Small metalworking shops weld and dress parts in short runs. Grinding the seams is dusty, tiring work that few people want, and a fenced industrial robot is too large and too costly for them. A maker of shop automation wants to offer them, from its catalogue, a six-axis collaborative robot arm. Two people should be able to lift it onto a stand, and a local fitter should be able to exchange a faulty section.

The arm is sold with a bought seam-grinding kit: a tool changer, a pneumatic contact flange that presses with 100 N, and an air grinder. The kit weighs 5.8 kg, which counts as payload. The arm must sense how hard its tool presses. An emergency stop must also stop the wheel and its pressing.

| Need | Target or limit |
|---|---|
| Payload, centred at the tool face | 10 kg |
| Reach, base axis to last joint's axis | 1,300 mm |
| Joint travel | ±360°; elbow at least ±150° from straight |
| Speed | base and shoulder 100°/s, others 150°/s |
| Repeatability | ±0.1 mm |
| Mass of arm with cable | at most 38 kg |
| Power failure at standstill, full load | tool sinks at most 50 mm |
| Protection | IP54 |
| Supply from control box | 48 V DC, 30 A, 350 W on average, by one 10 mm cable |
| Stand | four M8 screws and two 8 mm pins on a 170 mm circle |
| Tool face | ISO 9409-1-50-4-M6 |
| Tool supply | M8 eight-pin socket, up to 24 V, 0.6 A |
| Volume | 4,000 a year |
| Cost of materials and assembly, without kit and control box | at most €9,000 |

**Design reasoning**

**1. What 10 kg at full stretch asks**

The links are 612.7, 571.55 and 119.85 mm, which gives a reach of 1,304 mm. With the wrist turned for the longest lever, the tool face is 1,351 mm from the shoulder: 10 × 9.81 × 1.351 = 133 N·m. The arm's own weight brings this to roughly 250 N·m, and the elbow to 110 N·m. Both are estimates to be tested. The grinding kit hangs further out than a bare payload, and asks about 5.8 × 9.81 × 0.36 = 20 N·m of wrist 1, plus a little for the wrist itself.

These are three levels of load, so I use three joint sizes: 151, 118 and 90 mm across. One size throughout would hang shoulder-sized joints on the wrist. Six sizes would need six sets of tooling and work against the cost aim. Two joints are large, one is medium and three are small; the first wrist only has a barrel and cap standoffs 15 mm longer.

**2. An arm that folds past itself**

With both tubes in one plane, the forearm would fold into the upper arm. I set the upper tube 176 mm beside the base axis and the forearm 39.3 mm beside it. Bare tubes then pass with 136.7 − 54 − 43 = 40 mm between them. The elbow folds 165° each way before the wrist meets the shoulder. An unpowered cast bend turns the elbow's output into the forearm.

**3. Gears without backlash, and their ratio**

A planetary gear with one arc minute of play would move the tool by 0.38 mm at 1,300 mm. Strain wave gears avoid that. The ratio is 101. At 51, the shoulder motor would need 250 / (51 × 0.7) = 7.0 N·m, but it gives 4.3. At 161 and 100°/s it would generate 0.17 × 161 × 1.75 = 48 V, the whole supply. At 101 and 120°/s it generates 36 V.

| Joint | Holding need, N·m | Lasting, N·m | Peak, N·m | Speed |
|---|---|---|---|---|
| Base, shoulder | 0, 250 | 280 | 345 | 120°/s |
| Elbow | 110 | 140 | 170 | 180°/s |
| Wrists | about 25 | 35 | 56 | 180°/s |

The gear limits the lasting torque of the large and medium joints, the motor that of the small ones. Crossed roller bearings in the gear units carry the tilt. A catalogue unit of the wrist's gear size would be as large as the whole wrist, so I buy only its gear set, in an 84 mm bearing made to order.

**4. Holding the arm when power fails**

A friction disc on every motor would hold at once, but it costs length and mass. Instead a sprung pin drops between the five arms of a star on the motor shaft. The joint moves at most 72° / 101 = 0.7° before it catches. Disc springs let the star slip, to spare the gear: at the shoulder, 2 × 0.2 × 600 N × 19.6 mm × 101 ≈ 480 N·m.

**5. Few wires, through the middle**

Drives in the control box would send motor and encoder wires for six joints through the base joint. With a drive board in each joint, five wires go as far as the elbow and three go on. They run through hollow axles of 14, 12 and 9 mm bore. Two plugs of 15 A share the 30 A supply. A slip ring would allow endless turning, which nobody asked for.

An encoder on each axle reads the output itself. Its 19 bits resolve 2π × 1,304 / 524,288 = 0.016 mm at full reach.

**6. Joints that a fitter can part**

The large and medium joints meet in toothed faces, drawn together by two half clamps and two screws. The teeth have 0.04 mm of play in their notches, which clamp friction must hold still, and one wider tooth allows only one position.

At the elbow, that clamp takes 17.5 mm of radius. In a 90 mm wrist it would leave a 55 mm bore, too narrow to reach the output screws on their 60 mm circle. The wrists therefore have ten M3 screws in keyholes: twist by 15°, then tighten. At 2.2 kN each and a friction of 0.15, they hold 10 × 2,200 × 0.15 × 0.0385 = 127 N·m, above the brake's 100.

**7. Tubes sized by stiffness**

The tubes are 108 and 86 mm across with 3 mm walls. At the upper tube's 2.5 mm seat, 250 N·m gives 250,000 / 21,400 = 12 MPa, and at worst three times that beside the pin's hole. 6063-T6 bears about 70 MPa in fatigue, so strength decides nothing. Under 100 N at the tool the upper tube adds about 0.4 mm of sag and the forearm 0.2 mm. An 86 mm upper tube would double its share.

**8. Feeling the work, and stopping the wheel**

Motor current alone is blurred by gear friction. A six-axis sensor therefore carries the tool flange, and only an O-ring bridges the gap beside it.

The stop button also cuts a 24 V output that holds an air valve open. The valve then vents the kit: the wheel runs down and the pressing ends.

**9. Keeping grinding dust out**

A rubber band covers each coupling; where the joint turns, it runs on a PTFE ring. Foam gaskets seal the caps, and shaft seals and O-rings keep the grease in.

**Making**

- Housings and bend: A356, gravity die-cast, because their rooms need cores, then turned and milled. Milling 24,000 housings a year from solid would cost far more. Gear and motor shield seats are bored in one chucking.
- Foot, end rings, tool body and tool flange: 6061-T6, turned and milled.
- Output flanges and half clamps: 7075-T6, turned and milled.
- Tubes: extruded 6063-T6, bonded and pinned over 31 mm laps.
- Caps: moulded PP, 2 mm walls, 4° draft.
- Motor shafts: 42CrMo4, turned, hardened and ground. Brake stars: the same steel, stamped and hardened.
- Heat and cover plates: stamped 5052.
- Bought: gears, motors, bearings, encoders, solenoids, force sensor, plugs, seals and the grinding kit.

**Assembly and service**

1. Bond the stator into the housing, then press in the rotor set by its shield.
2. Fit gear, slide ring and output flange from the open end.
3. From the cap's end add brake, encoders, heat plate, board and cover plate.
4. Build the arm upward from the foot, feeding the wires through. Close each coupling and stretch its band over it.
5. Plug in the tool board with the tool end held 80 mm off, then twist it on.
6. Plug in the joints and fit the caps. Hang the kit and tie its hoses outside.

For service, a board comes out under its cap and cover plate. A whole joint comes away at its couplings.

**Check against the brief**

- Payload: to be tested; by estimate the shoulder holds it with 12% spare.
- Reach: met, 1,304 mm.
- Travel: each joint alone turns ±360°, the elbow ±165°, but not in every pose. On a stand the shoulder can't make a full turn, because the elbow meets the post straight below it, and with wrist 1 folded back the tool end can meet the forearm. A full turn twists wires of 210 to 340 mm free length by 1,060 to 1,710° a metre, so their life is to be tested. On a stand the shoulder thus misses ±360°: before release the buyer must say whether it may stop short of the post.
- Speed: 120 and 180°/s by motor voltage; to be tested under load.
- Repeatability: to be tested, also for slip within the couplings' tooth play.
- Mass: to be weighed.
- Sinking: at the tool face at most 17 + 9 + 2 = 28 mm from shoulder, elbow and wrist 1, before any slip; to be tested. The grinding wheel reaches 0.4 m further: with arm and kit stretched level, brake stars of four arms would let it sink about 53 mm. Five arms make that 53 × 4/5 = 42 mm. Whether the pin still drops between them in motion is to be tested. A power failure also vents the contact flange: with the kit upright or hanging, the wheel can then drop by the flange's own 48 mm stroke, which leaves the arm 2 mm. The buyer must settle whether the need counts that stroke. If it does, the arm's own 26 mm or so at full stretch makes about 74 mm, a miss, and the flange needs a lock that holds its slide without air.
- IP54: to be tested.
- Supply: two 15 A plugs and a gland for the 10 mm cable suit it; current and average power are to be tested.
- Stand and tool face: met. The foot has four 8.5 mm holes for M8 and two 8 mm pin holes on a 170 mm circle; the tool face has four M6 threads and a 6 mm pin hole on a 50 mm circle, a 63 mm boss and a 31.5 mm recess. The tool socket is fitted; its supply is to be tested.
- Force sensing and air stop: provided; the wheel's run-down is to be timed.
- Exchange by a fitter: the couplings and plugs allow it; to be tested.
- Volume: the castings, extrusions and mouldings suit 4,000 a year.
- Cost: not costed; bought parts, made parts and assembly must be priced against the €9,000 before release. Three shared joint sizes, castings and extruded tubes serve it.

Weak spots, still open:

- The large and medium brakes slip at 480 and 230 N·m, above their gears' repeated peaks of 433 and 204. Hard stops must stay rare; how many the gears bear is to be asked of their maker.
- The special wrist bearing's ratings need its maker's confirmation.
- The forearm's clips hold the hoses on top of it. At its side, their eyes would narrow the gap between the tubes to 8.5 mm, a finger trap. As it is, 40 − 2 × 3.5 = 33 mm remain between the tubes, and a finger needs 25. Beside the folded elbow the couplings pass at 136.7 − 118 = 19 mm, too little for a finger. A guard must close that gap and isn't in the model yet; the squeeze on finger and hand is to be tested too.
- The kit's hoses have slack for grinding only, not for the full joint travel. A torn air hose whips, so with the kit on, the control must stop each joint before a hose draws tight, at angles still to be worked out.
- Pressing upward with 100 N at full stretch asks the shoulder for about 117 + 157 × 1.304 = 322 N·m, above its lasting 280, and the elbow for about 38 + 157 × 0.691 = 146 N·m, above its 140. Overhead seams must lie closer in, and the forearm must rise steeply to them: held level, it asks the elbow for the same 146 N·m at any distance from the base.

design.py (build123d, millimetres) builds the pieces and their assembly, and ends with product, the parts list, where each made piece names the folder of its shop programs. Part 1 of 3:

FILE: design.py
import functools
import math
from dataclasses import dataclass, replace

from build123d import *


# ---- Axes
SHOULDER_HEIGHT, UPPER_ARM, FOREARM = 180.7, 612.7, 571.55
WRIST_OFFSET, WRIST_STEP, TOOL_REACH = 174.15, 119.85, 116.55
UPPER_OFFSET, FOREARM_OFFSET = 176, 39.3  # the tubes' centres, beside the base axis
FOOT_TURN, UPPER_LEAN, FOREARM_DIP = 11, 6.5, 16.5
ELBOW_FREE = 165  # each way from straight: the module turns on, but the wrist would meet the shoulder
RATIO = 101  # 202 teeth on the turning circular spline, 200 on the fixed flexspline
# Lasting torque (the less of motor at 70% and gear), peak torque (the motor at 70% on 29, 21 and 9 A; the gears bear more), speed
LARGE_DRIVE, MEDIUM_DRIVE, SMALL_DRIVE = (280, 345, 120), (140, 170, 180), (35, 56, 180)

# ---- Threads: pitch and clearance hole
PITCH = {2: 0.4, 3: 0.5, 4: 0.7, 5: 0.8, 6: 1.0}
CLEAR = {2: 2.4, 3: 3.4, 4: 4.5, 5: 5.5, 6: 6.6}
RUN_OUT = 3  # pitches of core hole under a blind thread
LEAD_IN, EDGE_BREAK, CAST_ROUND = 0.5, 0.3, 2
DOWEL, DOWEL_LENGTH, DOWEL_OVER, DOWEL_PLAY = 4, 8, 0.012, 0.03  # an m6 pin is tight in one reamed hole, and slips into the other
DOWEL_FLOAT = 0.6  # the second dowel of a pair stands in a slot that is so much longer than wide

# ---- Toothed clamp coupling of the large and medium joints
FLANK = math.tan(math.radians(30))
TEETH, TOOTH, WIDE_TOOTH, TOOTH_HEIGHT = 12, 6, 10, 1.2  # the one wide tooth clocks the coupling
NOTCH_DEPTH, NOTCH_PLAY, WIDE_NOTCH = 1.4, 0.04, WIDE_TOOTH + 0.6  # the wide tooth stands free; the eleven others bear the torque
CREST, CLAMP_WIDTH, CLAMP_GAP, CLAMP_BITE = 2.2, 10.8, 1.25, 1.7
NECK_ROOT, THROAT, THROAT_START, THROAT_END, GUSSET = 1.5, 3, 2, 3.5, 4  # a cast neck has a round root, and is thickened inward

# ---- Keyhole coupling of the wrist: five screws a side, seated by a twist of 10 mm and then tightened with an open spanner
KEY_CIRCLE, KEY_ANGLES, KEY_TWIST = 38.5, [s * a for s in (1, -1) for a in range(30, 151, 30)], 15
KEY_SCREW, KEY_WASHER = 12, (7, 0.5)  # each screw has a captive washer, which passes the keyhole with its head
KEYHOLE, KEY_PLATE, KEY_THREAD, SPIGOT = KEY_WASHER[0] + 0.4, 3.5, 8, 4.5
ALIGN_BACK, ALIGN_SEAT, ALIGN_SPOT, ALIGN_SLOT, ALIGN_TIP = 3, 43, 7, 3.1, 33  # the radial alignment screw

# ---- Common to all joint modules
BOLT_ANGLES = list(range(15, 360, 30))
LIP_START, SLIDE_WIDTH, SLIDE_WALL = 0.5, 2, 1.5
BRIM, SHIELD, SHIELD_RIM, SHIELD_LIP, BEARING_WIDTH, SEAL_WIDTH = 3, 3, 6, 1.5, 7, 4
GREASE_CORD, GREASE_GROOVE, GREASE_DEPTH = 1, 1.5, 0.75  # the two O-rings that close the gear's grease room
WRIST_ROLLER, WRIST_ROLLER_R, WRIST_ROLLER_Z = 5, 31.5, 22  # the crossed rollers of a wrist: diameter, and their circle
SNAP_THICK, SNAP_WIDTH, SNAP_GROOVE, SNAP_DEPTH = 1.5, 2.3, 1.6, 0.6  # the two rings that lock the front bearing
SPRING_ROOM, WAVES, WAVE_WIDTH, SPRING_BITE = 1, 3, 3.5, 0.1
BEARING_PRESS, BEARING_PLAY, PILOT_PLAY, NOSE_PLAY, SLIP_PLAY, GLUE_PLAY = 0.012, 0.012, 0.02, 0.01, 0.1, 0.06  # on the diameter
SHIELD_PRESS, AXLE_PRESS = 0.05, 0.04  # on the diameter; the seats of gear, shield and bearing are bored to H6 in one chucking
AXLE_SEAT, AXLE_FLAT, LEAD_WINDOW, WINDOW_Y, WINDOW_IN, POST_THREAD = 12, 0.4, 13.5, 9, 7, 7
STAR_ARMS, STAR_ROOT, STAR_TIP, STAR_THICK, STAR_PLAY = 5, 10, 6, 2, 0.2
FRICTION_WASHER, DISC_CONE, CLUTCH_LENGTH, SHAFT_FLAT, SHAFT_TAIL = 1, 0.3, 10, 1, 13.5
BRAKE_ANGLE, BRAKE_STROKE, BRAKE_PIN, BRAKE_GUIDE, BRAKE_COLLAR = 120, 3.5, 4, 4.2, (9, 3)
SOLENOID_D, SOLENOID_LENGTH, SOLENOID_NOSE, SOLENOID_THREAD, SOLENOID_THREADED, SOLENOID_NUT = 13, 20, 12, (10, 0.75), 8, (14, 3)
LOWER_STANDOFF, MIDDLE_STANDOFF, POST_HOLE = 20, 12, 3.2
PLATE_DOWEL, PLATE_DOWEL_LENGTH, PLATE_DOWEL_SEAT = 5, 30, 7.5
POST_ROOT, POST_RIB = 2, 8  # from its hole, a cast post runs so far toward the motor's sleeve and toward the wall
PORT_FLANKS = (60, 300)  # here the wall of a large or medium housing turns away into the port, and a post ends round its hole, clear of it
HEAT_PLATE, PAD, BOARD, COVER = 3, 0.5, 1.6, 1.5
PAD_SHEET, GASKET_SHEET, GASKET = 0.6, 1.5, 1  # thermal pad and foam gasket as cut, and the gasket squeezed
BAND_STRETCH, BAND_SQUEEZE = 0.01, 0.2
READERS = {"motor": (-105, 12), "output": (75, 5.5)}  # angle, and depth under the heat plate
READER_SIZE, READER_GRIP, READER_SCREWS, READER_PEGS, READER_PEG, READER_GAP = (7, 16), 5.5, 5, 12, 2, 0.4
OUTPUT_RING, GRIP_LENGTH = 3, 6
PLUG_BAY, PLUG_ROW, POWER_PLUG_HEIGHT, SIGNAL_PLUG_HEIGHT = 26, 8, 16, 7.3
BOW, BOW_LENGTH = 24, 14  # the slack that the wires lie in where they leave an axle
POWER_PIN, POWER_PINS = 1.8, {"Phase plug": (-3.5, 0, 3.5), "Power plug": (-2.5, 2.5)}

# ---- Caps
CAP_WALL, CAP_DRAFT, CAP_DOME, CAP_BEAD, CAP_RECESS, CAP_SOCKET = 2, 4, 2, 1.4, 7, 1.2
CAP_SKIRT, SKIRT_PLAY, SKIRT_START = 2.8, 0.25, 40  # the bead laps over the housing, except beside the port
CAP_RELIEF, CAP_RIB, CAP_PANEL = 0.6, 10, (206, 20, 17)  # a wrist cap's rib, and its raised panel: angle, width, height


@dataclass(frozen=True)
class Module:
    """A joint module. z is its axis, from the housing's edge toward the cap; the side port points to +x."""
    name: str
    radius: float
    wall: float
    port_z: float  # height of the port's axis
    port_x: float  # the port's coupling face
    band: float  # width of the black ring
    blend: float  # between barrel and port
    rim_z: float
    slant: float
    top_z: float
    cap_round: float
    post_r: float  # standoffs and cap screws
    post_angles: tuple
    top_standoff: int
    bore_r: float  # inside of the coupling
    neck_r: float
    crest_r: float
    band_r: float  # what the black ring lies on
    clamp_screw: tuple  # distance from the axis, head's seat, length
    frame: int  # strain wave size: pitch circle in tenths of an inch
    gear_z: float
    gear_width: float
    gear_r: float
    race_r: float
    spline_r: float
    spline_width: float
    bolt: int
    gear_bolt_r: float
    gear_bolt_length: int
    out_bolt_r: float
    out_bolt_length: int
    web: float  # of the output flange
    o_rings: tuple  # bores of the one in the output flange and the one on the motor shield
    motor: tuple  # outside, stack, end winding, stator bore, rotor bore
    winding: tuple  # slots, poles, bare rim of the stack
    journal: int  # the motor shaft in its bearings
    nose: int  # both its ends
    shaft_bore: float
    key: tuple  # width, length
    circlip: tuple  # thickness, groove's diameter, lug, width, gap
    axle: tuple  # outside, rear seat, bore
    wave: tuple  # the bearings' spring: thickness, free height
    discs: tuple  # the brake's springs: number, outside, bore, thickness, free cone
    brake_r: float
    plug_x: float  # the outer row of plugs
    flat_x: float  # the board's edge, where the wires pass
    wire: float

    port_r = property(lambda s: s.radius - 1)
    clamped = property(lambda s: bool(s.clamp_screw))
    face_z = property(lambda s: -s.band / 2 if s.clamped else -s.band)  # the output's coupling face
    shoulder_x = property(lambda s: s.port_x - s.band - s.face_z)
    port_wall_x = property(lambda s: s.shoulder_x - (s.wall + 2.5 if s.clamped else KEY_THREAD))
    throat_r = property(lambda s: s.bore_r - THROAT if s.clamped else s.bore_r)
    throat_depth = property(lambda s: s.port_x - s.port_wall_x + 0.5)
    pitch_r = property(lambda s: s.frame * 1.27)
    ring_z = property(lambda s: s.gear_z + s.spline_width + 1)  # where the gear's screws bear
    seat_z = property(lambda s: s.gear_z + s.gear_width)
    gear_thread = property(lambda s: s.ring_z + s.gear_bolt_length - s.seat_z + 1.5)
    shield_r = property(lambda s: s.gear_bolt_r - s.bolt)
    bearing_r = property(lambda s: s.journal / 2 + 6)
    front_bearing_z = property(lambda s: s.seat_z + SHIELD - SHIELD_LIP - BEARING_WIDTH)
    shield_seal_z = property(lambda s: s.front_bearing_z - SNAP_GROOVE - 1.4)
    stator_z = property(lambda s: s.seat_z + SHIELD + 1.5 + s.motor[2])
    stator_end = property(lambda s: s.stator_z + s.motor[1])
    window_z = property(lambda s: s.stator_end + 1.5)  # the motor's leads leave toward the port
    rear_bearing_z = property(lambda s: s.stator_end + 2.5)
    rear_z = property(lambda s: s.rear_bearing_z + BEARING_WIDTH + SPRING_ROOM + 1.5)
    cam_z = property(lambda s: s.gear_z + 1)
    cam_end = property(lambda s: s.cam_z + s.key[1] + 4)
    clutch_z = property(lambda s: s.rear_z + 1)
    star_z = property(lambda s: s.clutch_z + FRICTION_WASHER)
    discs_z = property(lambda s: s.star_z + STAR_THICK + FRICTION_WASHER)
    motor_ring_z = property(lambda s: s.discs_z + s.discs[0] * s.discs[3] + DISC_CONE)
    clutch_end = property(lambda s: s.clutch_z + CLUTCH_LENGTH)
    output_ring_z = property(lambda s: s.plate_z - 1.5 - OUTPUT_RING)
    plate_z = property(lambda s: s.rear_z + LOWER_STANDOFF)
    plate_r = property(lambda s: s.post_r + 5)
    drop_x = property(lambda s: s.post_r + 3)  # where the wires run down to the port
    board_z = property(lambda s: s.plate_z + HEAT_PLATE + PAD)
    cover_z = property(lambda s: s.board_z + BOARD + MIDDLE_STANDOFF)
    boss_z = property(lambda s: s.cover_z + COVER + s.top_standoff)
    hub_z = property(lambda s: s.gear_z - 7.5 - AXLE_SEAT)  # outer end of the flange's hub and the wire axle
    axle_end = property(lambda s: s.cover_z - 8)
    axle_seat_r = property(lambda s: s.axle[0] / 2 - 1)
    axle_bearing_r = property(lambda s: s.axle[1] / 2 + 3)
    encoder_r = property(lambda s: s.nose / 2 + 5)
    reader_r = property(lambda s: s.encoder_r + READER_GAP + READER_SIZE[0] / 2)
    dowel_angles = property(lambda s: (s.post_angles[0] + 30, s.post_angles[0] + 210))
    port = property(lambda s: Plane((s.port_x, 0, s.port_z), x_dir=(0, 0, 1), z_dir=(1, 0, 0)))

    def rim(self, lift=0):
        return Plane((0, 0, self.rim_z + lift)).rotated((0, -self.slant, 0))


BEND_LEG = 65
LARGE = Module("Large", radius=75.5, wall=4, port_z=81, port_x=UPPER_OFFSET - 81 - 6, band=12, blend=6, rim_z=135, slant=18, top_z=173, cap_round=15,
               post_r=65.5, post_angles=tuple(range(30, 360, 60)), top_standoff=25, bore_r=55, neck_r=58.5, crest_r=61.5, band_r=73, clamp_screw=(67, 10, 20),
               frame=32, gear_z=6, gear_width=42, gear_r=71, race_r=57, spline_r=55, spline_width=14, bolt=5, gear_bolt_r=66, gear_bolt_length=35,
               out_bolt_r=50, out_bolt_length=30, web=8, o_rings=(85, 118), motor=(115, 25, 6.5, 87, 72), winding=(24, 28, 2.8), journal=40, nose=30, shaft_bore=22, key=(5, 14), circlip=(1.5, 28.6, 5, 3.5, 4.2),
               axle=(18, 17, 14), wave=(0.6, 2.5), discs=(4, 46.5, 30.5, 0.6, 0.9), brake_r=40, plug_x=44, flat_x=62, wire=2.4)
MEDIUM = Module("Medium", radius=59, wall=3.5, port_z=UPPER_OFFSET - FOREARM_OFFSET - BEND_LEG - 6, port_x=72, band=12, blend=6, rim_z=109, slant=17, top_z=139, cap_round=10,
                post_r=49.5, post_angles=(60, 180, 300), top_standoff=5, bore_r=41.5, neck_r=44.5, crest_r=47, band_r=56.5, clamp_screw=(51.3, 9, 16),
                frame=25, gear_z=5, gear_width=34, gear_r=55, race_r=43.5, spline_r=42.5, spline_width=10, bolt=4, gear_bolt_r=51, gear_bolt_length=30,
                out_bolt_r=37.5, out_bolt_length=25, web=8, o_rings=(65, 90), motor=(85, 23, 5.5, 63, 51), winding=(18, 20, 2.2), journal=30, nose=25, shaft_bore=18, key=(4, 10), circlip=(1.2, 23.9, 4.4, 3, 4.2),
                axle=(16, 15, 12), wave=(0.5, 2.2), discs=(3, 41.5, 25.5, 0.5, 0.9), brake_r=33, plug_x=36, flat_x=42, wire=2.4)
SMALL = Module("Small", radius=45, wall=3, port_z=56, port_x=WRIST_STEP - 56 - 9, band=9, blend=7, rim_z=88, slant=19, top_z=114, cap_round=9,
               post_r=36, post_angles=(60, 180, 300), top_standoff=5, bore_r=34.5, neck_r=34.5, crest_r=43, band_r=43, clamp_screw=(),
               frame=20, gear_z=2, gear_width=28, gear_r=42, race_r=33, spline_r=35, spline_width=8, bolt=3, gear_bolt_r=38.5, gear_bolt_length=25,
               out_bolt_r=30, out_bolt_length=20, web=6, o_rings=(52, 68), motor=(60, 10, 4.5, 43, 33), winding=(18, 20, 1.8), journal=25, nose=20, shaft_bore=15, key=(3, 8), circlip=(1.2, 19, 4, 2.6, 3.6),
               axle=(14, 12, 9), wave=(0.4, 2), discs=(3, 34.6, 20.4, 0.4, 0.7), brake_r=27, plug_x=27, flat_x=33, wire=1.8)
LONGER = round(WRIST_OFFSET - FOREARM_OFFSET - WRIST_STEP)  # the first wrist's barrel is longer; all else is the small module's
LONG = replace(SMALL, port_z=SMALL.port_z + LONGER, rim_z=SMALL.rim_z + LONGER, top_z=SMALL.top_z + LONGER, top_standoff=SMALL.top_standoff + LONGER)

# ---- Foot: four M8 bolts and two 8 mm pins on a 170 circle
FOOT_R, FOOT_RIM, FOOT_BORE, FOOT_BOLT_R, FOOT_HOLE = 95, 20, 69, 85, 8.5
FOOT_TOP = SHOULDER_HEIGHT - LARGE.port_z + LARGE.face_z
FOOT_BOLTS, FOOT_SEAT, FOOT_POCKET, FOOT_POCKET_ANGLE = (45, 135, 225, 315), 24, 7, 45  # the vee-shaped pockets for the bolts' heads
FOOT_SINK = 8.5  # the heads of the stand's bolts lie sunk in the pockets' floors
FOOT_PINS, FOOT_PIN, FOOT_PIN_DEPTH = (0, 180), 8, 10
FOOT_RECESS, FOOT_RECESS_R, FOOT_SCREW_R, FOOT_SCREWS = 5, 78, 73, (30, 120, 210, 300)
GLAND_Z, GLAND_THREAD, GLAND_DEPTH, GLAND_SEAT, GLAND_SPOT, BASE_CABLE = 15, (16, 1.5), 15, 92, 24, 10

# ---- Tubes: outside radius; end rings: module, tube, plain length, end of the flare, length to the tube
UPPER_R, FOREARM_R, TUBE_WALL, TUBE_SEAT, LAP, LAP_PIN = 54, 43, 3, 0.5, 31, 25
SHOULDER_RING, ELBOW_RING = (LARGE, UPPER_R, 7, 24, 34), (MEDIUM, UPPER_R, 3, 10, 16)
BEND_RING, WRIST_RING = (MEDIUM, FOREARM_R, 6, 25, 34), (SMALL, FOREARM_R, 2, 5, 7)
UPPER_TUBE = UPPER_ARM - sum(j.port_x - j.face_z + length for j, *_, length in (SHOULDER_RING, ELBOW_RING))
FOREARM_TUBE = FOREARM - (BEND_LEG - MEDIUM.face_z + BEND_RING[-1]) - (SMALL.port_x - SMALL.face_z + WRIST_RING[-1])
RING_WALL, TIE_BACK, TIE_STAND, TIE_WIDTH, TIE_THICK = 3.5, 8, 4.5, 3.6, 1.2  # the wires are tied down inside each ring
UPPER_BUNDLE, FOREARM_BUNDLE = 13.6, 8  # five and three wires abreast
UPPER_STRAPS, FOREARM_STRAPS, STRAP_WIDTH, STRAP_EYE = (184, 510), (141, 489), 20, 13

# ---- Tool end; z = 0 is its coupling face. The tool face is ISO 9409-1-50-4-M6
TOOL_FACE = -(TOOL_REACH - SMALL.port_z - SMALL.band)
TOOL_BOSS_R, TOOL_BOSS, TOOL_RECESS_R, TOOL_RECESS = 31.5, 7.5, 15.75, 6.5
TOOL_BOLT_R, TOOL_BOLTS, TOOL_PIN, TOOL_PIN_DEPTH = 25, (45, 135, 225, 315), 6, 6.5
TOOL_THREAD, TOOL_CORE = 8.5, 10.1
SOCKET_Z, SOCKET_THREAD, SOCKET_SEAT, SOCKET_SPOT, SOCKET_NUT = -13, (8, 1), 44, 12, (10, 3)
SOCKET_COLLAR, LEAD_SLOT = (10, 3), (12, 6)  # the socket's collar lies in the cup; the slot in the cup's floor passes the sensor's plug
SOCKET_WALL = SOCKET_SEAT - math.sqrt(SMALL.bore_r ** 2 - SOCKET_COLLAR[0] ** 2 / 4)
TOOL_FLOOR, SENSOR_TOP, SENSOR_HEIGHT, SENSOR_R, SENSOR_LEAD, TOOL_SEAL_R = -26, -30, 10, 33, -28.5, 40
CORD, CORD_GROOVE = 1.5, 2  # the O-ring
SENSOR_OUTER, SENSOR_INNER = (28.5, range(30, 390, 60)), (21, (22.5, 112.5, 202.5, 292.5))  # screw circles
SENSOR_SPIGOT_R, OUTER_DOWELS, INNER_DOWELS = 12, (SENSOR_OUTER[0], (60, 240)), (SENSOR_INNER[0], (80, 260))
SENSOR_PLAY = 0.2  # on the diameter: rim and spigot lead the sensor onto its dowels, which locate it
TOOL_BOARD_R, TOOL_BOARD_SCREWS, TOOL_SPACER = 24, (19.5, (60, 180, 300)), 3
TOOL_PLUGS = {"supply": (1, 17, 4), "socket": (15, 0, 8), "sensor": (-12, 0, 6)}  # x, y, pins

# ---- Grinding kit; z = 0 is the tool face
CHANGER_R, CHANGER, CHANGER_SEAT, CHANGER_STUDS = 32, 66, 9, (25, (0, 90, 180, 270))
CONTACT_R, CONTACT_NECK, CONTACT_HEAD, BELLOWS, FOLDS, CONTACT_FOOT = 61, 23, 25, 176, 11, 12
CUFF, CONTACT_BARREL, CONTACT_STROKE, CONTACT_ROD, CONTACT_PISTON = 7, 130, 24, 25, 30  # the stroke is each way
CUFF_SEAT, CUFF_R, CONTACT_PLUG, AIR_INLET, AIR_HOSE = CONTACT_R - 8, CONTACT_R - 5, 64, (48, 22, 18), 10
HOLDER_PLATE, HOLDER_SCREWS, HOLDER_EAR, HOLDER_LUG, CHEEK_X, CHEEK = 12, (48, (30, 150, 210, 330)), 10, 6, 25, 5
GRINDER_TURN, GRINDER_DROP, GRINDER_R, SPINDLE_BACK, GRINDER_END = 13, 30, 21, 32, 135
LEVER_TIP, LEVER_PIVOT, LEVER_WIDTH, LEVER_THICK, LEVER_TIE = 22, 103, 16, 3, 45  # the grinder's throttle lever, along its body
CHANGER_ELBOW_X, CHANGER_ELBOW_Z, CHANGER_ELBOW = CHANGER_R + 18, -16, 18
VALVE, VALVE_PORT_Z, VALVE_FITTING, VALVE_COIL = (40, 50, 36), 14, 18, (22, 30, 34)  # the air's dump valve


# ======== Helpers
UP, DOWN = (Align.CENTER, Align.CENTER, Align.MIN), (Align.CENTER, Align.CENTER, Align.MAX)


def polar(radius, angle, *z):
    return (radius * math.cos(math.radians(angle)), radius * math.sin(math.radians(angle)), *z)


def around(radius, angles, *z):
    return [polar(radius, angle, *z) for angle in angles]


def outline(corners, plane=Plane.XZ):
    """A sketch through corners (u, v). A third number rounds the corner, a negative one chamfers it."""
    with BuildSketch(plane) as sketch:
        with BuildLine():
            Polyline(*[corner[:2] for corner in corners], close=True)
        make_face()
        for u, v, size in (corner for corner in corners if len(corner) > 2):
            vertex = sketch.vertices().sort_by_distance((u, v, 0))[0]
            fillet(vertex, size) if size > 0 else chamfer(vertex, -size)
    return sketch.sketch


def ring_section(inner, outer, low, high):
    return outline([(inner, low), (outer, low), (outer, high), (inner, high)])


def tapped(size, depth):
    """Blind threads at the current locations, with the core hole under them."""
    Cylinder(size / 2, depth, align=DOWN, mode=Mode.SUBTRACT)
    Cylinder((size - PITCH[size]) / 2, depth + RUN_OUT * PITCH[size], align=DOWN, mode=Mode.SUBTRACT)


def flatted(diameter, flat):
    """A circle with two flats, which face +y and -y."""
    with BuildSketch() as sketch:
        Circle(diameter / 2)
        Rectangle(2 * diameter, diameter - 2 * flat, mode=Mode.INTERSECT)
    return sketch.sketch


def dowel_seats(size, radius, angles, z=0):
    """A round hole for the first dowel of a pair, and a slot that points to it for the second"""
    width = size + DOWEL_PLAY
    with BuildSketch(Plane.XY.offset(z)) as seats:
        with Locations(polar(radius, angles[0])):
            Circle(width / 2)
        with Locations(polar(radius, angles[1])):
            SlotOverall(width + DOWEL_FLOAT, width, rotation=angles[1])
    return seats.sketch


def seal_r(shaft):
    return shaft / 2 + (3 if shaft <= 20 else 3.5)


# ======== Couplings
def tooth_bars(j, height, play=0, wide=WIDE_TOOTH):
    """Radial teeth with 30 degree flanks, hanging from z = 0."""
    with BuildPart() as bars:
        for k in range(TEETH):
            half = ((TOOTH if k else wide) + play) / 2
            plane = Plane.YZ.rotated((0, 0, k * 360 / TEETH)).offset(j.bore_r - 2)
            section = outline([(-half, 0), (-half + FLANK * height, -height), (half - FLANK * height, -height), (half, 0)], plane)
            extrude(section, j.crest_r - j.bore_r + 4, dir=plane.z_dir)
    return bars.part


def vee_root(j):
    return CREST + FLANK * (j.crest_r - j.neck_r)


def socket_corners(j, z=0):
    """The notched half of a clamp coupling, from the neck to the bore; its face lies at z."""
    return [(j.neck_r, z - j.band / 2), (j.neck_r, z - vee_root(j)), (j.crest_r, z - CREST), (j.crest_r, z), (j.bore_r, z)]


@functools.cache
def clamp_socket(j):
    """The same half on a casting: flank and shoulder meet in one radius."""
    shoulder = -j.band / 2
    with BuildPart() as socket:
        revolve(outline([(j.throat_r, shoulder - 1), (j.crest_r, shoulder - 1), (j.crest_r, shoulder), (j.crest_r + (shoulder + CREST) / FLANK, shoulder, NECK_ROOT),
                         (j.crest_r, -CREST), (j.crest_r, 0), (j.bore_r, 0), (j.bore_r, -THROAT_START), (j.throat_r, -THROAT_END)]), Axis.Z)
        add(tooth_bars(j, NOTCH_DEPTH, NOTCH_PLAY, WIDE_NOTCH), mode=Mode.SUBTRACT)
    return socket.part


def nose_corners(j):
    """The outside of a coupling's other half: toothed vee, or spigot and keyhole plate."""
    z, spigot = j.face_z, j.bore_r - SLIP_PLAY / 2
    if j.clamped:
        return [(j.crest_r, z - TOOTH_HEIGHT), (j.crest_r, z + CREST), (j.neck_r, z + vee_root(j))]
    return [(spigot, z - SPIGOT, -LEAD_IN), (spigot, z), (j.crest_r, z), (j.crest_r, z + KEY_PLATE), (j.neck_r, z + KEY_PLATE)]


@functools.cache
def nose_cuts(j):
    """What is milled from that half: the gaps between the teeth, or the keyholes and the alignment slot."""
    with BuildPart() as cuts:
        if j.clamped:
            revolve(ring_section(j.bore_r - 1, j.crest_r + 1, j.face_z - TOOTH_HEIGHT, j.face_z), Axis.Z)
            with Locations((0, 0, j.face_z)):
                add(tooth_bars(j, NOTCH_DEPTH), mode=Mode.SUBTRACT)
        else:
            with BuildSketch(Plane.XY.offset(j.face_z)):
                for angle in KEY_ANGLES:
                    SlotArc(Edge.make_three_point_arc(*around(KEY_CIRCLE, (angle, angle + KEY_TWIST / 2, angle + KEY_TWIST))), CLEAR[3])
                with Locations(around(KEY_CIRCLE, [angle + KEY_TWIST for angle in KEY_ANGLES])):
                    Circle(KEYHOLE / 2)
            extrude(amount=KEY_PLATE)
            with BuildSketch(Plane.XY.offset(j.face_z - SPIGOT)):
                SlotCenterPoint((j.bore_r, 0), (ALIGN_TIP - 0.5, 0), ALIGN_SLOT)
            extrude(amount=SPIGOT - 1)
    return cuts.part


def clamp_corners(j):
    lip, half = j.crest_r - CLAMP_BITE, CLAMP_WIDTH / 2
    mouth, floor = CREST + CLAMP_BITE * FLANK, CREST - 0.5 * FLANK
    return [(lip, -half), (j.band_r, -half), (j.band_r, half, -0.4), (lip, half), (lip, mouth), (j.crest_r + 0.5, floor), (j.crest_r + 0.5, -floor), (lip, -mouth)]


def make_half_clamp(j):
    """One end takes a screw's head, the other its thread: two alike make a clamp"""
    x, seat, length = j.clamp_screw
    with BuildPart() as clamp:
        revolve(outline(clamp_corners(j)), Axis.Z, 180)
        split(bisect_by=Plane.ZX.offset(CLAMP_GAP))
        with Locations(Plane((x, seat, 0), z_dir=(0, 1, 0))):
            Cylinder(CLEAR[j.bolt] / 2, seat, align=DOWN, mode=Mode.SUBTRACT)
            Cylinder(0.75 * (j.bolt + 1), j.radius, align=UP, mode=Mode.SUBTRACT)
        with Locations((x, seat)):
            Box(j.radius, j.radius, j.band, align=(Align.MIN, Align.MIN, Align.CENTER), mode=Mode.SUBTRACT)
        with Locations(Plane((-x, CLAMP_GAP, 0), z_dir=(0, -1, 0))):
            tapped(j.bolt, length - seat + 1)
    return clamp.part


def make_flat_ring(j):
    """The black band as moulded. Stretched over a coupling, its whole section moves out, and a lip on each edge seals against the face beside it."""
    stretch = round(j.band_r * BAND_STRETCH, 1)
    fitted = [(j.radius, -0.6), (j.port_r + 0.6, BAND_SQUEEZE), (j.port_r - 0.8, BAND_SQUEEZE), (j.band_r, -0.7)]
    edge = [(r - stretch, z) for r, z in fitted]
    with BuildPart() as band:
        revolve(outline(edge + [(r, -j.band - z) for r, z in reversed(edge)]), Axis.Z)
    return band.part


def slide_ring_corners(j):
    inner = j.radius - SLIDE_WALL + SLIP_PLAY
    return [(inner, 0), (j.radius, 0), (j.radius, SLIDE_WIDTH), (inner, SLIDE_WIDTH, -0.3)]


def make_slide_ring(j):
    """Floats on the housing's lip, shut in by the flat ring."""
    with BuildPart() as ring:
        revolve(outline(slide_ring_corners(j)), Axis.Z)
    return ring.part


# ======== Housing and cap
@functools.cache
def housing_skin(j, stock=0):
    """Barrel and side port, blended, between the edge, the port's shoulder and the slanted rim."""
    with BuildPart() as skin:
        with Locations((0, 0, -20)):
            Cylinder(j.radius, j.top_z + 40, rotation=(0, 0, 180), align=UP)
        with BuildSketch(Plane((0, 0, j.port_z), x_dir=(0, 0, -1), z_dir=(1, 0, 0))):
            Circle(j.port_r)
        extrude(amount=j.shoulder_x + stock)
        fillet([edge for edge in skin.edges() if edge.geom_type not in (GeomType.CIRCLE, GeomType.LINE)], j.blend)
        split(bisect_by=Plane.XY.offset(LIP_START - stock))
        split(bisect_by=j.rim(stock), keep=Keep.BOTTOM)
    return skin.part


@functools.cache
def housing_room(j):
    """The cored room behind cap and port, round the motor's sleeve with its posts; the gear's threads lie in its floor"""
    inner, sleeve, floor = j.radius - j.wall, j.motor[0] / 2 + j.wall, j.seat_z + j.gear_thread + j.bolt + 1
    with BuildPart() as room:
        with BuildSketch(Plane((0, 0, j.port_z), x_dir=(0, 0, -1), z_dir=(1, 0, 0))):
            Circle(j.port_r - j.wall)
        extrude(amount=j.port_wall_x)
        fillet(room.faces().sort_by(Axis.X)[-1].edges(), GUSSET if j.clamped else CAST_ROUND)
        split(bisect_by=Plane.XY.offset(j.port_z - j.throat_r + 6))
        Cylinder(j.radius, floor, rotation=(0, 0, 180), align=UP, mode=Mode.SUBTRACT)
        revolve(outline([(0, floor), (-inner, floor, CAST_ROUND), (-inner, j.top_z + 10), (0, j.top_z + 10)]), Axis.Z)
        revolve(outline([(0, floor - 1), (sleeve + 3, floor - 1), (sleeve + 3, floor), (sleeve, floor, CAST_ROUND), (sleeve, j.rear_z, 3), (0, j.rear_z)]), Axis.Z, mode=Mode.SUBTRACT)
        with BuildSketch(Plane.XY.offset(floor)):
            for angle in j.post_angles + j.dowel_angles:
                beyond = 0 if j.clamped and angle in PORT_FLANKS else POST_RIB
                SlotCenterPoint(polar(j.post_r + (beyond - POST_ROOT) / 2, angle), polar(j.post_r - POST_ROOT, angle), 8 if angle in j.post_angles else 2 * PLATE_DOWEL)
        extrude(amount=j.rear_z - floor, mode=Mode.SUBTRACT)
    return room.part


def housing_bores(j):
    """Radius and floor of each bore, from the output end: gear, shield, stator, rear bearing, shaft."""
    return [(j.gear_r + 0.2, j.seat_z - 12), (j.gear_r + PILOT_PLAY / 2, j.seat_z), (j.shield_r, j.seat_z + SHIELD_RIM), ((j.motor[0] + GLUE_PLAY) / 2, j.stator_end),
            (j.bearing_r + BEARING_PLAY / 2, j.rear_bearing_z + BEARING_WIDTH + SPRING_ROOM), (j.journal / 2 + 2, j.rear_z + 2)]


def winding_room(j):
    """Corners of the cast groove that takes the rear windings, round the rear bearing's hub."""
    outer, inner, floor = j.motor[0] / 2 - 1, j.bearing_r + 3, j.stator_end + j.motor[2] + 2
    return [(outer, j.stator_end), (outer, floor, 1.5), (inner, floor, 1.5), (inner, j.rear_bearing_z)]


def make_housing(j):
    (mouth, pilot_z), (pilot, seat), (shield, shield_z), (stator, stator_z), (bearing, bearing_z), (hole, end) = housing_bores(j)
    with BuildPart() as housing:
        add(housing_skin(j))
        add(housing_room(j), mode=Mode.SUBTRACT)
        revolve(outline([(0, 0), (mouth, 0), (mouth, pilot_z - 1), (pilot, pilot_z), (pilot, seat), (shield, seat, -LEAD_IN), (shield, shield_z), (stator, shield_z, -LEAD_IN),
                         (stator, stator_z), *winding_room(j), (bearing, j.rear_bearing_z, -LEAD_IN), (bearing, bearing_z), (hole, bearing_z), (hole, end), (0, end)]), Axis.Z, mode=Mode.SUBTRACT)
        revolve(ring_section(j.radius - SLIDE_WALL, j.radius + 3, 0, SLIDE_WIDTH), Axis.Z, mode=Mode.SUBTRACT)  # seat of the slide ring
        with Locations([Plane(at, z_dir=(0, 0, -1)) for at in around(j.gear_bolt_r, BOLT_ANGLES, j.seat_z)]):
            tapped(j.bolt, j.gear_thread)
        with Locations(around(j.post_r, j.post_angles, j.rear_z)):
            tapped(3, POST_THREAD)
        with Locations(around(j.post_r, j.dowel_angles, j.rear_z)):
            Cylinder(PLATE_DOWEL / 2, PLATE_DOWEL_SEAT, align=DOWN, mode=Mode.SUBTRACT)
            with Locations((0, 0, -PLATE_DOWEL_SEAT)):
                Cone(0, PLATE_DOWEL / 2, 0.3 * PLATE_DOWEL, align=DOWN, mode=Mode.SUBTRACT)
        with Locations(polar(j.brake_r, BRAKE_ANGLE, j.rear_z)):  # guides the brake pin's tail
            Cylinder(BRAKE_GUIDE / 2, j.rear_z - j.rear_bearing_z, align=DOWN, mode=Mode.SUBTRACT)
        with Locations(Plane((j.motor[0] / 2 - WINDOW_IN, WINDOW_Y, j.window_z), z_dir=(1, 0, 0))):  # passes the motor's plug
            Cylinder(LEAD_WINDOW / 2, j.wall + WINDOW_IN + 1, align=UP, mode=Mode.SUBTRACT)
        with Locations(j.port):
            Cylinder(j.throat_r, j.throat_depth, align=DOWN, mode=Mode.SUBTRACT)
            add(clamp_socket(j)) if j.clamped else add(keyhole_socket_cuts(), mode=Mode.SUBTRACT)
    return housing.part


@functools.cache
def keyhole_socket_cuts():
    """Ten threads, the bore's lead-in and the alignment screw's hole, under a coupling face at z = 0."""
    with BuildPart() as cuts:
        Cone(SMALL.bore_r - LEAD_IN, SMALL.bore_r + LEAD_IN, 2 * LEAD_IN, align=DOWN)
        with Locations(around(KEY_CIRCLE, KEY_ANGLES)):
            Cylinder(1.5, KEY_THREAD + 1, align=DOWN)
            Cylinder(1.25, KEY_THREAD + 1 + RUN_OUT * PITCH[3], align=DOWN)
        with Locations(Plane((ALIGN_SEAT, 0, -ALIGN_BACK), z_dir=(1, 0, 0))):
            Cylinder(1.5, ALIGN_SEAT - ALIGN_TIP, align=DOWN)
            Cylinder(ALIGN_SPOT / 2, 5, align=UP)
    return cuts.part


def rim_ellipse(j, radius, lift):
    with BuildSketch(j.rim(lift)) as sketch:
        Ellipse(radius / math.cos(math.radians(j.slant)), radius)
    return sketch.sketch


def cap_dome(j, inset):
    """The cap's drafted, crowned drum, shifted toward the port so that it sits evenly on the slanted rim."""
    draft, low = math.tan(math.radians(CAP_DRAFT)), j.rim_z - j.radius / 2
    side = lambda z: (j.radius - 0.4 - inset - draft * (z - j.rim_z), z)
    edge, shift = side(j.top_z - CAP_DOME - inset), j.radius * draft * math.tan(math.radians(j.slant))
    with BuildPart() as dome:
        with BuildSketch(Plane((shift, 0, 0), x_dir=(0, 1, 0), z_dir=(1, 0, 0))) as section:
            with BuildLine():
                Polyline(edge, side(low), (0, low), (0, j.top_z - inset))
                TangentArc((0, j.top_z - inset), edge, tangent=(1, 0))
            make_face()
            fillet(section.vertices().sort_by_distance((*edge, 0))[0], j.cap_round - inset)
        revolve(axis=Axis((shift, 0, 0), (0, 0, 1)))
    return dome.part


def cap_scallops(j, width, floor):
    with BuildPart() as scallops:
        for angle in j.post_angles:
            with BuildSketch(Plane.XY.offset(floor)):
                SlotCenterPoint(polar(j.post_r + 8, angle), polar(j.post_r, angle), width)
            extrude(amount=j.top_z - floor, taper=-3)
    return scallops.part


def cap_reliefs(j):
    """The rib under a wrist cap's rear screw, and the panel beside it."""
    (angle, width, height), low = CAP_PANEL, j.rim_z - j.radius * math.tan(math.radians(j.slant))
    with BuildPart() as reliefs:
        for turn, across, tall in ((180, CAP_RIB, j.boss_z - low), (angle, width, height + 2)):
            with BuildSketch(Plane.XY.offset(low)), PolarLocations(j.radius, 1, turn):
                Rectangle(12, across)
            extrude(amount=tall, taper=2)
        add(cap_dome(j, -CAP_RELIEF), mode=Mode.INTERSECT)
    return reliefs.part


def cap_skirt(j):
    """Leads a push on the cap into the housing."""
    with BuildPart() as skirt:
        section = outline([(j.radius + SKIRT_PLAY, 0), (j.radius + CAP_BEAD - 0.1, 0), (j.radius + CAP_BEAD - 0.1, j.top_z), (j.radius + SKIRT_PLAY, j.top_z)], Plane.XZ.rotated((0, 0, SKIRT_START)))
        revolve(section, Axis.Z, 360 - 2 * SKIRT_START)
        split(bisect_by=j.rim(GASKET - CAP_SKIRT))
        split(bisect_by=j.rim(GASKET + 1), keep=Keep.BOTTOM)
    return skirt.part


@functools.cache
def cap_outside(j):
    with BuildPart() as outside:
        add(cap_dome(j, 0))
        if not j.clamped:
            add(cap_reliefs(j))
        add(cap_scallops(j, CAP_RECESS, j.boss_z + CAP_WALL), mode=Mode.SUBTRACT)
        split(bisect_by=j.rim(GASKET))
        loft([rim_ellipse(j, j.radius + out, GASKET + lift) for out, lift in ((CAP_BEAD, 0), (CAP_BEAD - 0.05, 2.2), (-2, 4))], ruled=True)  # the bead
        add(cap_skirt(j))
    return outside.part


@functools.cache
def cap_room(j):
    with BuildPart() as room:
        add(cap_dome(j, CAP_WALL))
        add(cap_scallops(j, CAP_RECESS + 2 * CAP_WALL, j.boss_z - CAP_SOCKET), mode=Mode.SUBTRACT)
        with Locations(around(j.post_r, j.post_angles, j.boss_z)):
            Cone(3.45, 3.3, CAP_SOCKET, align=DOWN)  # the standoffs' tops locate the cap
            Cone(1.75, 1.7, CAP_WALL, align=UP)
    return room.part


def make_cap(j):
    with BuildPart() as cap:
        add(cap_outside(j))
        add(cap_room(j), mode=Mode.SUBTRACT)
    return cap.part


def gasket_radii(j):
    return j.radius - 0.25, j.radius - 3.3


def make_cap_gasket(j):
    with BuildPart() as gasket:
        with BuildSketch():
            for radius, mode in zip(gasket_radii(j), (Mode.ADD, Mode.SUBTRACT)):
                Ellipse(radius / math.cos(math.radians(j.slant)), radius, mode=mode)
        extrude(amount=GASKET_SHEET)
    return gasket.part


# ======== Made pieces inside a module
def flange_hub_r(j):
    return seal_r(j.nose) + 3 if j.clamped else j.axle_seat_r + 4


def output_flange_corners(j):
    axle, tip, seal, z = j.axle_seat_r, j.nose / 2 + 1, seal_r(j.nose), j.gear_z
    front = [(flange_hub_r(j), j.hub_z, -LEAD_IN), (flange_hub_r(j), nose_corners(j)[0][1])]
    back = [(j.neck_r, z + 2.5)] if j.clamped else [(j.neck_r, 0), (j.spline_r + 2, 0), (j.spline_r + 2, z + 2.5)]
    pilot, recess = j.spline_r + PILOT_PLAY / 2, j.o_rings[0] / 2 - 1
    return [(axle, j.hub_z, -LEAD_IN), *front, *nose_corners(j), *back, (pilot, z + 2.5, -LEAD_IN), (pilot, z), (recess, z), (recess, z - 2),
            (seal, z - 2, -LEAD_IN), (seal, z - 2 - SEAL_WIDTH), (tip, z - 2 - SEAL_WIDTH), (tip, j.hub_z + AXLE_SEAT), (axle, j.hub_z + AXLE_SEAT, -0.3)]


def make_output_flange(j):
    with BuildPart() as flange:
        revolve(outline(output_flange_corners(j)), Axis.Z)
        revolve(ring_section(j.o_rings[0] / 2, j.o_rings[0] / 2 + GREASE_GROOVE, j.gear_z - GREASE_DEPTH, j.gear_z), Axis.Z, mode=Mode.SUBTRACT)  # its O-ring seals inside the screws
        if j.clamped:
            revolve(ring_section(flange_hub_r(j), j.bore_r, j.hub_z, j.gear_z - j.web), Axis.Z, mode=Mode.SUBTRACT)
        add(nose_cuts(j), mode=Mode.SUBTRACT)
        with Locations(around(j.out_bolt_r, BOLT_ANGLES, j.gear_z - j.web)):
            Cylinder(CLEAR[j.bolt] / 2, j.web, align=UP, mode=Mode.SUBTRACT)
            if not j.clamped:
                Cylinder(j.bolt, 20, align=DOWN, mode=Mode.SUBTRACT)
    return flange.part


def wire_axle_corners(j):
    outer, seat, bore = (d / 2 for d in j.axle)
    front, rear = j.axle_seat_r + AXLE_PRESS / 2, seat - NOSE_PLAY / 2  # it floats along its rear bearing
    return [(bore, j.hub_z, -0.3), (front, j.hub_z, -0.3), (front, j.hub_z + AXLE_SEAT), (outer, j.hub_z + AXLE_SEAT), (outer, j.output_ring_z), (rear, j.output_ring_z),
            (rear, j.axle_end, -0.3), (bore, j.axle_end, -0.3)]


def make_wire_axle(j):
    """Turns with the output: it shields the wires from the motor shaft and carries the output encoder's ring."""
    with BuildPart() as axle:
        revolve(outline(wire_axle_corners(j)), Axis.Z)
        with Locations((0, j.axle[1] / 2 - AXLE_FLAT, j.output_ring_z)):  # the flat clocks the ring
            Box(j.axle[0], 2, j.axle_end - j.output_ring_z, align=(Align.CENTER, Align.MIN, Align.MIN), mode=Mode.SUBTRACT)
    return axle.part


def motor_shaft_corners(j):
    bore, nose, journal, rotor = j.shaft_bore / 2, (j.nose - NOSE_PLAY) / 2, (j.journal + BEARING_PRESS) / 2, j.motor[4] / 2 - 0.02
    tip, tail, collar, bearing_end = j.gear_z - 6.5, j.clutch_z + SHAFT_TAIL, j.journal / 2 + 1.5, j.front_bearing_z + BEARING_WIDTH
    groove = lambda top, floor, low, width: [(top, low), (floor, low), (floor, low + width), (top, low + width)]
    clip_r, clip = j.circlip[1] / 2, j.circlip[0] + 0.1
    return [(bore, tip), (nose, tip, -LEAD_IN), *groove(nose, clip_r, j.cam_z - clip, clip), (nose, j.cam_end), (journal, j.cam_end, -LEAD_IN),
            *groove(journal, j.journal / 2 - SNAP_DEPTH, j.front_bearing_z - SNAP_THICK, SNAP_GROOVE),
            (journal, bearing_end), (collar, bearing_end), (collar, j.stator_z - 4), (rotor, j.stator_z - 4, -LEAD_IN), (rotor, j.stator_end), (rotor + 1.5, j.stator_end),
            (rotor + 1.5, j.stator_end + 1.5), (collar, j.stator_end + 1.5), (collar, j.rear_bearing_z), (journal, j.rear_bearing_z), (journal, j.clutch_z, -LEAD_IN),
            (nose, j.clutch_z), *groove(nose, clip_r, j.clutch_end - 0.1, clip), (nose, tail, -LEAD_IN), (bore, tail)]


def key_plane(j):
    return Plane((j.nose / 2 - j.key[0] / 2, 0, (j.cam_z + j.cam_end) / 2), x_dir=(0, 0, 1), z_dir=(1, 0, 0))


def make_motor_shaft(j):
    with BuildPart() as shaft:
        revolve(outline(motor_shaft_corners(j), Plane.YZ), Axis.Z)
        with BuildSketch(key_plane(j)):
            SlotOverall(j.key[1], j.key[0])
        extrude(amount=j.key[0], mode=Mode.SUBTRACT)
        with Locations((0, 0, j.clutch_z)), GridLocations(0, j.nose, 1, 2):  # two flats drive the friction washers and the encoder's ring
            Box(j.nose, 2 * SHAFT_FLAT, SHAFT_TAIL, align=UP, mode=Mode.SUBTRACT)
    return shaft.part


def rotor_ring_corners(j):
    inner = (j.motor[4] + GLUE_PLAY) / 2
    return [(inner, 0), (inner + 3, 0), (inner + 3, 3, -0.3), (inner, 3, -0.3)]


def make_rotor_ring(j):
    """Bonded on with the rotor, which it backs against the shaft's shoulder."""
    with BuildPart() as ring:
        revolve(outline(rotor_ring_corners(j)), Axis.Z)
    return ring.part


def motor_shield_corners(j):
    rim, seat, hub, hole = j.shield_r + SHIELD_PRESS / 2, j.bearing_r + BEARING_PLAY / 2, j.bearing_r + 3, j.bearing_r - 2.5
    mouth, face, top, shoulder = j.shield_seal_z - SEAL_WIDTH - LEAD_IN, j.seat_z + 0.1, j.seat_z + SHIELD_RIM, j.front_bearing_z + BEARING_WIDTH
    groove, ring = j.bearing_r + SNAP_DEPTH, j.front_bearing_z - SNAP_THICK
    o_ring_seat = [(j.o_rings[1] / 2, face), (j.o_rings[1] / 2, j.seat_z + GREASE_DEPTH), (rim, j.seat_z + GREASE_DEPTH)]
    return [(seat, mouth, -LEAD_IN), (hub, mouth, -1), (hub, face, 1), *o_ring_seat, (rim, top, -LEAD_IN), (j.motor[0] / 2, top), (j.motor[0] / 2, j.seat_z + SHIELD),
            (hole, j.seat_z + SHIELD), (hole, shoulder), (seat, shoulder), (seat, ring + SNAP_GROOVE), (groove, ring + SNAP_GROOVE), (groove, ring), (seat, ring)]


def make_motor_shield(j):
    """Pressed into a seat that is bored with the gear's pilot. It centres the front bearing, takes the gear's thrust both ways, and holds the grease seal and an O-ring."""
    with BuildPart() as shield:
        revolve(outline(motor_shield_corners(j)), Axis.Z)
    return shield.part


def star_corners(j):
    """The arms pass the brake pin's shank, and meet its collar."""
    hub, tip = friction_r(j), j.brake_r - BRAKE_PIN / 2 - 0.7
    arm = [(hub, -STAR_ROOT / 2, 2), (tip, -STAR_TIP / 2, 1), (tip, STAR_TIP / 2, 1), (hub, STAR_ROOT / 2, 2), (hub, hub * math.tan(math.pi / STAR_ARMS), hub - 11)]
    return [(*tuple(Vector(x, y).rotate(Axis.Z, k * 360 / STAR_ARMS))[:2], r) for k in range(STAR_ARMS) for x, y, r in arm]

def make_brake_star(j):
    """Disc springs pinch it between two friction washers with 600, 350 or 180 N. At a friction of 0.2 the joints slip at 480, 230 and 100 N m:
    about twice what the loaded arm asks, or more, and less than the gears bear for a moment."""
    return pierced(outline(star_corners(j), Plane.XY), [(0, 0, j.nose + STAR_PLAY)], STAR_THICK)


def friction_r(j):
    return math.ceil(j.discs[1] + 0.2) / 2


def make_friction_washer(j):
    with BuildPart() as washer:
        Cylinder(friction_r(j), FRICTION_WASHER, align=UP)
        extrude(flatted(j.nose + SLIP_PLAY, SHAFT_FLAT), FRICTION_WASHER, mode=Mode.SUBTRACT)
    return washer.part


def plate_corners(j, radius):
    """A round plate with a bay toward the port, for the plugs."""
    (cos, sin), sides = polar(1, j.post_angles[0]), sorted({j.post_angles[0], 60, 120, 180})
    horn, bay = j.post_r * cos + 6, j.plug_x - 12.5
    half = [(bay, PLUG_BAY, 3), (horn, PLUG_BAY, 2.5), (horn, (radius - horn * cos) / sin, 4),
            *[(*polar(radius / math.cos(math.radians(b - a) / 2), (a + b) / 2), radius - 1) for a, b in zip(sides, sides[1:])]]
    return half + [(x, -y, r) for x, y, r in reversed(half)]


def reader_holes(j, spacing):
    """Where the two readers' screws or pegs go."""
    return [tuple((Rot(Z=angle) * Pos(j.reader_r, side * spacing / 2)).position)[:2] for angle, _ in READERS.values() for side in (1, -1)]


def stack_holes(j, centre, solenoid=SOLENOID_D + 2):
    """x, y and diameter of the holes that plates, pad and board share."""
    return [(0, 0, centre), polar(j.brake_r, BRAKE_ANGLE, solenoid), *around(j.post_r, j.post_angles, POST_HOLE)]


def pierced(sketch, holes, thickness):
    with BuildPart() as plate:
        extrude(sketch, thickness, dir=(0, 0, 1))
        for x, y, diameter in holes:
            with Locations((x, y)):
                Hole(diameter / 2)
    return plate.part


def make_heat_plate(j):
    """Dowelled to the housing. It carries and cools the board, and holds the axle's rear bearing, the brake solenoid and both readers."""
    holes = stack_holes(j, 2 * j.axle_bearing_r - BEARING_PRESS, SOLENOID_THREAD[0])
    holes += [(*at, 2) for at in reader_holes(j, READER_SCREWS)] + [(*at, READER_PEG) for at in reader_holes(j, READER_PEGS)]
    with BuildPart() as plate:
        add(pierced(outline(plate_corners(j, j.plate_r), Plane.XY), holes, HEAT_PLATE))
        extrude(dowel_seats(PLATE_DOWEL, j.post_r, j.dowel_angles), HEAT_PLATE, mode=Mode.SUBTRACT)
    return plate.part


def board_holes(j):
    return stack_holes(j, 2 * j.axle_bearing_r + 1)


def pad_corners(j):
    return plate_corners(j, j.plate_r + 0.2)


def pad_holes(j):
    """At each post the pad clears a washer, so that the standoffs clamp through steel."""
    return board_holes(j)[:2] + around(j.post_r, j.post_angles, 7.2)


def make_thermal_pad(j):
    return pierced(outline(pad_corners(j), Plane.XY), pad_holes(j), PAD_SHEET)


def cover_holes(j):
    return stack_holes(j, j.axle[2])


def make_cover_plate(j):
    return pierced(outline(plate_corners(j, j.plate_r - 1), Plane.XY), cover_holes(j), COVER)


def plugs(j):
    """x, y and piece of each plug on the drive board. Signal plugs of different use differ in their number of pins.
    On the large and the medium board a second plug, with wires of its own, shares each current that is more than one bears."""
    outer, inner = j.plug_x, j.plug_x - PLUG_ROW
    places = {"motor": (inner, 19.3, "Phase plug"), "brake": (inner, 9.5, "Signal plug 2"), "axle power": (inner, 0, "Power plug" if j is LARGE else "Wrist plug"),
              "axle bus": (inner, -10, "Signal plug 3"), "output encoder": (inner, -20.3, "Signal plug 6"), "motor encoder": (outer, -24 if j is MEDIUM else -20.3, "Signal plug 5")}
    if not j.clamped:
        return {**places, "axle tool": (outer, 11, "Signal plug 4"), "port power": (outer, 0, "Power plug"), "port bus": (outer, -10, "Signal plug 3")}
    port, doubled = (outer + PLUG_ROW, ("motor", "axle power")) if j is LARGE else (outer, ("motor",))
    return {**places, **{f"{use} 2": (outer, *places[use][1:]) for use in doubled},
            "port power": (port, 7.4, "Power plug"), "port power 2": (port, -4, "Power plug"), "port bus": (port, -14, "Signal plug 3")}


def make_drive_board(j):
    with BuildSketch() as shape:
        Circle(j.plate_r)
        split(bisect_by=Plane.YZ.offset(j.flat_x), keep=Keep.BOTTOM)
    legs = [(x, y + dy, POWER_PIN) for x, y, plug in plugs(j).values() for dy in POWER_PINS.get(plug, ())]
    return pierced(shape.sketch, board_holes(j) + legs, BOARD)


# ======== Foot, tubes and elbow bend
def foot_corners():
    shoulder = FOOT_TOP - LARGE.band / 2
    return [(FOOT_RECESS_R, 0), (FOOT_R, 0, -LEAD_IN), (FOOT_R, FOOT_RIM, 10), (LARGE.radius - 0.5, shoulder), *socket_corners(LARGE, FOOT_TOP),
            (LARGE.bore_r, shoulder - 6), (FOOT_BORE, shoulder - 12, 5), (FOOT_BORE, FOOT_RECESS), (FOOT_RECESS_R, FOOT_RECESS)]


GLAND = Plane((0, -GLAND_SEAT, GLAND_Z), z_dir=(0, -1, 0))


def make_foot():
    with BuildPart() as foot:
        revolve(outline(foot_corners()), Axis.Z)
        with Locations((0, 0, FOOT_TOP)):
            add(tooth_bars(LARGE, NOTCH_DEPTH, NOTCH_PLAY, WIDE_NOTCH), mode=Mode.SUBTRACT)
        with BuildSketch(Plane.XY.offset(FOOT_SEAT)):
            apex = FOOT_BOLT_R - FOOT_POCKET / math.sin(math.radians(FOOT_POCKET_ANGLE))
            out, side = polar(35, FOOT_POCKET_ANGLE)
            with PolarLocations(0, len(FOOT_BOLTS), FOOT_BOLTS[0]):
                add(outline([(apex, 0, FOOT_POCKET), (apex + out, -side), (apex + out, side)], Plane.XY))
        extrude(amount=FOOT_TOP, mode=Mode.SUBTRACT)
        with Locations(around(FOOT_BOLT_R, FOOT_BOLTS, FOOT_SEAT)):
            Hole(FOOT_HOLE / 2)
            Cylinder(FOOT_POCKET, FOOT_SINK, align=DOWN, mode=Mode.SUBTRACT)
        with Locations(around(FOOT_BOLT_R, FOOT_PINS)):
            Cylinder(FOOT_PIN / 2, FOOT_PIN_DEPTH, align=UP, mode=Mode.SUBTRACT)
        with Locations([Plane(at, z_dir=(0, 0, -1)) for at in around(FOOT_SCREW_R, FOOT_SCREWS, FOOT_RECESS)]):
            tapped(3, 8)
        with Locations(GLAND):
            Cylinder(GLAND_SPOT / 2, 10, align=UP, mode=Mode.SUBTRACT)
            Cylinder(GLAND_THREAD[0] / 2, GLAND_DEPTH + 3, align=DOWN, mode=Mode.SUBTRACT)
            Cylinder((GLAND_THREAD[0] - GLAND_THREAD[1]) / 2, 30, align=DOWN, mode=Mode.SUBTRACT)
    return foot.part


def make_foot_cover():
    """Closes the foot from below"""
    with BuildSketch() as disc:
        Circle(FOOT_RECESS_R - 0.3)
    return pierced(disc.sketch, around(FOOT_SCREW_R, FOOT_SCREWS, CLEAR[3]), COVER)


def lap_r(tube_r):
    return tube_r - TUBE_WALL + TUBE_SEAT - SLIP_PLAY / 2


def pin_side(j):
    """Along a ring's x: the dowels that clock the rings in their tubes all lie on the arm's far side"""
    return 1 if j.clamped else -1


def end_ring_corners(j, tube_r, plain, flare, length):
    lap = lap_r(tube_r)
    inner = lap - RING_WALL
    mouth = j.bore_r if j.clamped else j.neck_r - 4
    inside = [(inner, plain + 6), (mouth, 1)] if mouth > inner else [(inner, 4 + (inner - mouth) / 2), (mouth, 4)]
    return [(mouth, nose_corners(j)[0][1]), *nose_corners(j), (j.neck_r, 0), (j.port_r, 0), (j.port_r, plain, 5), (tube_r, flare, 8), (tube_r, length),
            (lap, length), (lap, length + LAP, -1), (inner, length + LAP, -LEAD_IN), *inside]


def make_end_ring(j, *sizes):
    """A tube's flared end, bonded and pinned into it, with one half of a coupling."""
    with BuildPart() as ring:
        revolve(outline(end_ring_corners(j, *sizes), Plane.YZ), Axis.Z)
        add(nose_cuts(j), mode=Mode.SUBTRACT)
        with Locations(Plane((0, 0, sizes[-1] + LAP_PIN), z_dir=(pin_side(j), 0, 0))):
            Cylinder(DOWEL / 2, sizes[0], align=UP, mode=Mode.SUBTRACT)
    return ring.part


def tube_corners(radius, length):
    bore, seat = radius - TUBE_WALL, radius - TUBE_WALL + TUBE_SEAT
    return [(seat, 0, -LEAD_IN), (radius, 0), (radius, length), (seat, length, -LEAD_IN), (seat, length - LAP - 1), (bore, length - LAP - 2), (bore, LAP + 2), (seat, LAP + 1)]


def make_tube(radius, length):
    with BuildPart() as tube:
        revolve(outline(tube_corners(radius, length), Plane.YZ), Axis.Z)
        with Locations([Plane((0, 0, z), z_dir=(1, 0, 0)) for z in (LAP_PIN, length - LAP_PIN)]):
            Cylinder(DOWEL / 2, radius + 1, align=UP, mode=Mode.SUBTRACT)
    return tube.part


BEND_SHOULDER = BEND_LEG - MEDIUM.band / 2
BEND_WALL = BEND_LEG - MEDIUM.port_x + MEDIUM.port_wall_x
BEND_SPOT, BEND_RECESS, BEND_BOSS = 12, 3, 7  # a plug screw lies sunk in the outside of the bend
BEND_PLUG = Plane((BEND_SHOULDER, 0, BEND_SHOULDER), x_dir=(0, 1, 0), z_dir=(-1, 0, -1)).offset(BEND_SHOULDER + MEDIUM.port_r - BEND_RECESS)
BEND_PORTS = Plane((0, 0, BEND_LEG), x_dir=(1, 0, 0), z_dir=(0, 0, 1)), Plane((BEND_LEG, 0, 0), x_dir=(0, 0, 1), z_dir=(1, 0, 0))


def bend_body(radius):
    with BuildPart() as body:
        with BuildSketch(Plane.XY.offset(BEND_SHOULDER)):
            Circle(radius)
        revolve(axis=Axis((BEND_SHOULDER, 0, BEND_SHOULDER), (0, -1, 0)), revolution_arc=90)
    return body.part


def bend_room():
    with BuildPart() as room:
        add(bend_body(MEDIUM.port_r - MEDIUM.wall - 0.5))
        split(bisect_by=Plane.XY.offset(BEND_WALL), keep=Keep.BOTTOM)
        split(bisect_by=Plane.YZ.offset(BEND_WALL), keep=Keep.BOTTOM)
        with Locations(BEND_PLUG):
            Cylinder(BEND_SPOT / 2 + 2.5, BEND_BOSS, align=DOWN, mode=Mode.SUBTRACT)
    return room.part


def make_elbow_bend():
    with BuildPart() as bend:
        add(bend_body(MEDIUM.port_r))
        add(bend_room(), mode=Mode.SUBTRACT)
        with Locations(*BEND_PORTS):
            Cylinder(MEDIUM.throat_r, MEDIUM.throat_depth, align=DOWN, mode=Mode.SUBTRACT)
            add(clamp_socket(MEDIUM))
        with Locations(BEND_PLUG):
            Cylinder(BEND_SPOT / 2, BEND_RECESS + 1, align=UP, mode=Mode.SUBTRACT)
            Cylinder(2, BEND_BOSS + 1, align=DOWN, mode=Mode.SUBTRACT)
    return bend.part


# ======== Tool end
SOCKET = Plane((SOCKET_SEAT, 0, SOCKET_Z), x_dir=(0, 1, 0), z_dir=(1, 0, 0))
TOOL_SEAL_Z = SENSOR_TOP - 3


def tool_body_corners():
    spigot, low, pilot = TOOL_SEAL_R + 0.9, SENSOR_TOP - 5.5, SENSOR_R + SENSOR_PLAY / 2
    under, over = TOOL_SEAL_Z - CORD_GROOVE / 2, TOOL_SEAL_Z + CORD_GROOVE / 2
    return [(0, SENSOR_TOP), (pilot, SENSOR_TOP), (pilot, low, -LEAD_IN), (spigot, low, -LEAD_IN), (spigot, under), (TOOL_SEAL_R, under), (TOOL_SEAL_R, over), (spigot, over),
            (spigot, SENSOR_TOP), (SMALL.radius, SENSOR_TOP, -EDGE_BREAK), (SMALL.radius, 0, -EDGE_BREAK), (SMALL.bore_r, 0, -LEAD_IN), (SMALL.bore_r, TOOL_FLOOR), (0, TOOL_FLOOR)]


def make_tool_body():
    with BuildPart() as body:
        revolve(outline(tool_body_corners(), Plane.YZ), Axis.Z)
        add(keyhole_socket_cuts(), mode=Mode.SUBTRACT)
        with Locations(around(*SENSOR_OUTER)):
            Hole(CLEAR[4] / 2)
        with BuildSketch(Plane.XY.offset(SENSOR_TOP)), Locations((SENSOR_LEAD, 0)):
            SlotOverall(*LEAD_SLOT, rotation=90)
        extrude(amount=TOOL_FLOOR - SENSOR_TOP, mode=Mode.SUBTRACT)
        with Locations(around(*TOOL_BOARD_SCREWS)):
            Hole(1.5)
        with Locations(around(*OUTER_DOWELS)):
            Hole(DOWEL / 2)
        with Locations(SOCKET):
            Cylinder(SOCKET_SPOT / 2, 3, align=UP, mode=Mode.SUBTRACT)
            Cylinder(SOCKET_THREAD[0] / 2, 12, align=DOWN, mode=Mode.SUBTRACT)
    return body.part


def tool_flange_corners():
    top, floor, bore, boss = SENSOR_TOP - 0.5, SENSOR_TOP - SENSOR_HEIGHT, TOOL_SEAL_R + 1.2, TOOL_BOSS_R - 0.01
    return [(0, TOOL_FACE + TOOL_RECESS), (TOOL_RECESS_R, TOOL_FACE + TOOL_RECESS), (TOOL_RECESS_R, TOOL_FACE, -LEAD_IN), (boss, TOOL_FACE, -LEAD_IN), (boss, TOOL_FACE + TOOL_BOSS),
            (SMALL.radius, TOOL_FACE + TOOL_BOSS, -2), (SMALL.radius, top, -EDGE_BREAK), (bore, top, -LEAD_IN), (bore, floor), (SENSOR_SPIGOT_R, floor, -0.3), (SENSOR_SPIGOT_R, floor - 2.5), (0, floor - 2.5)]
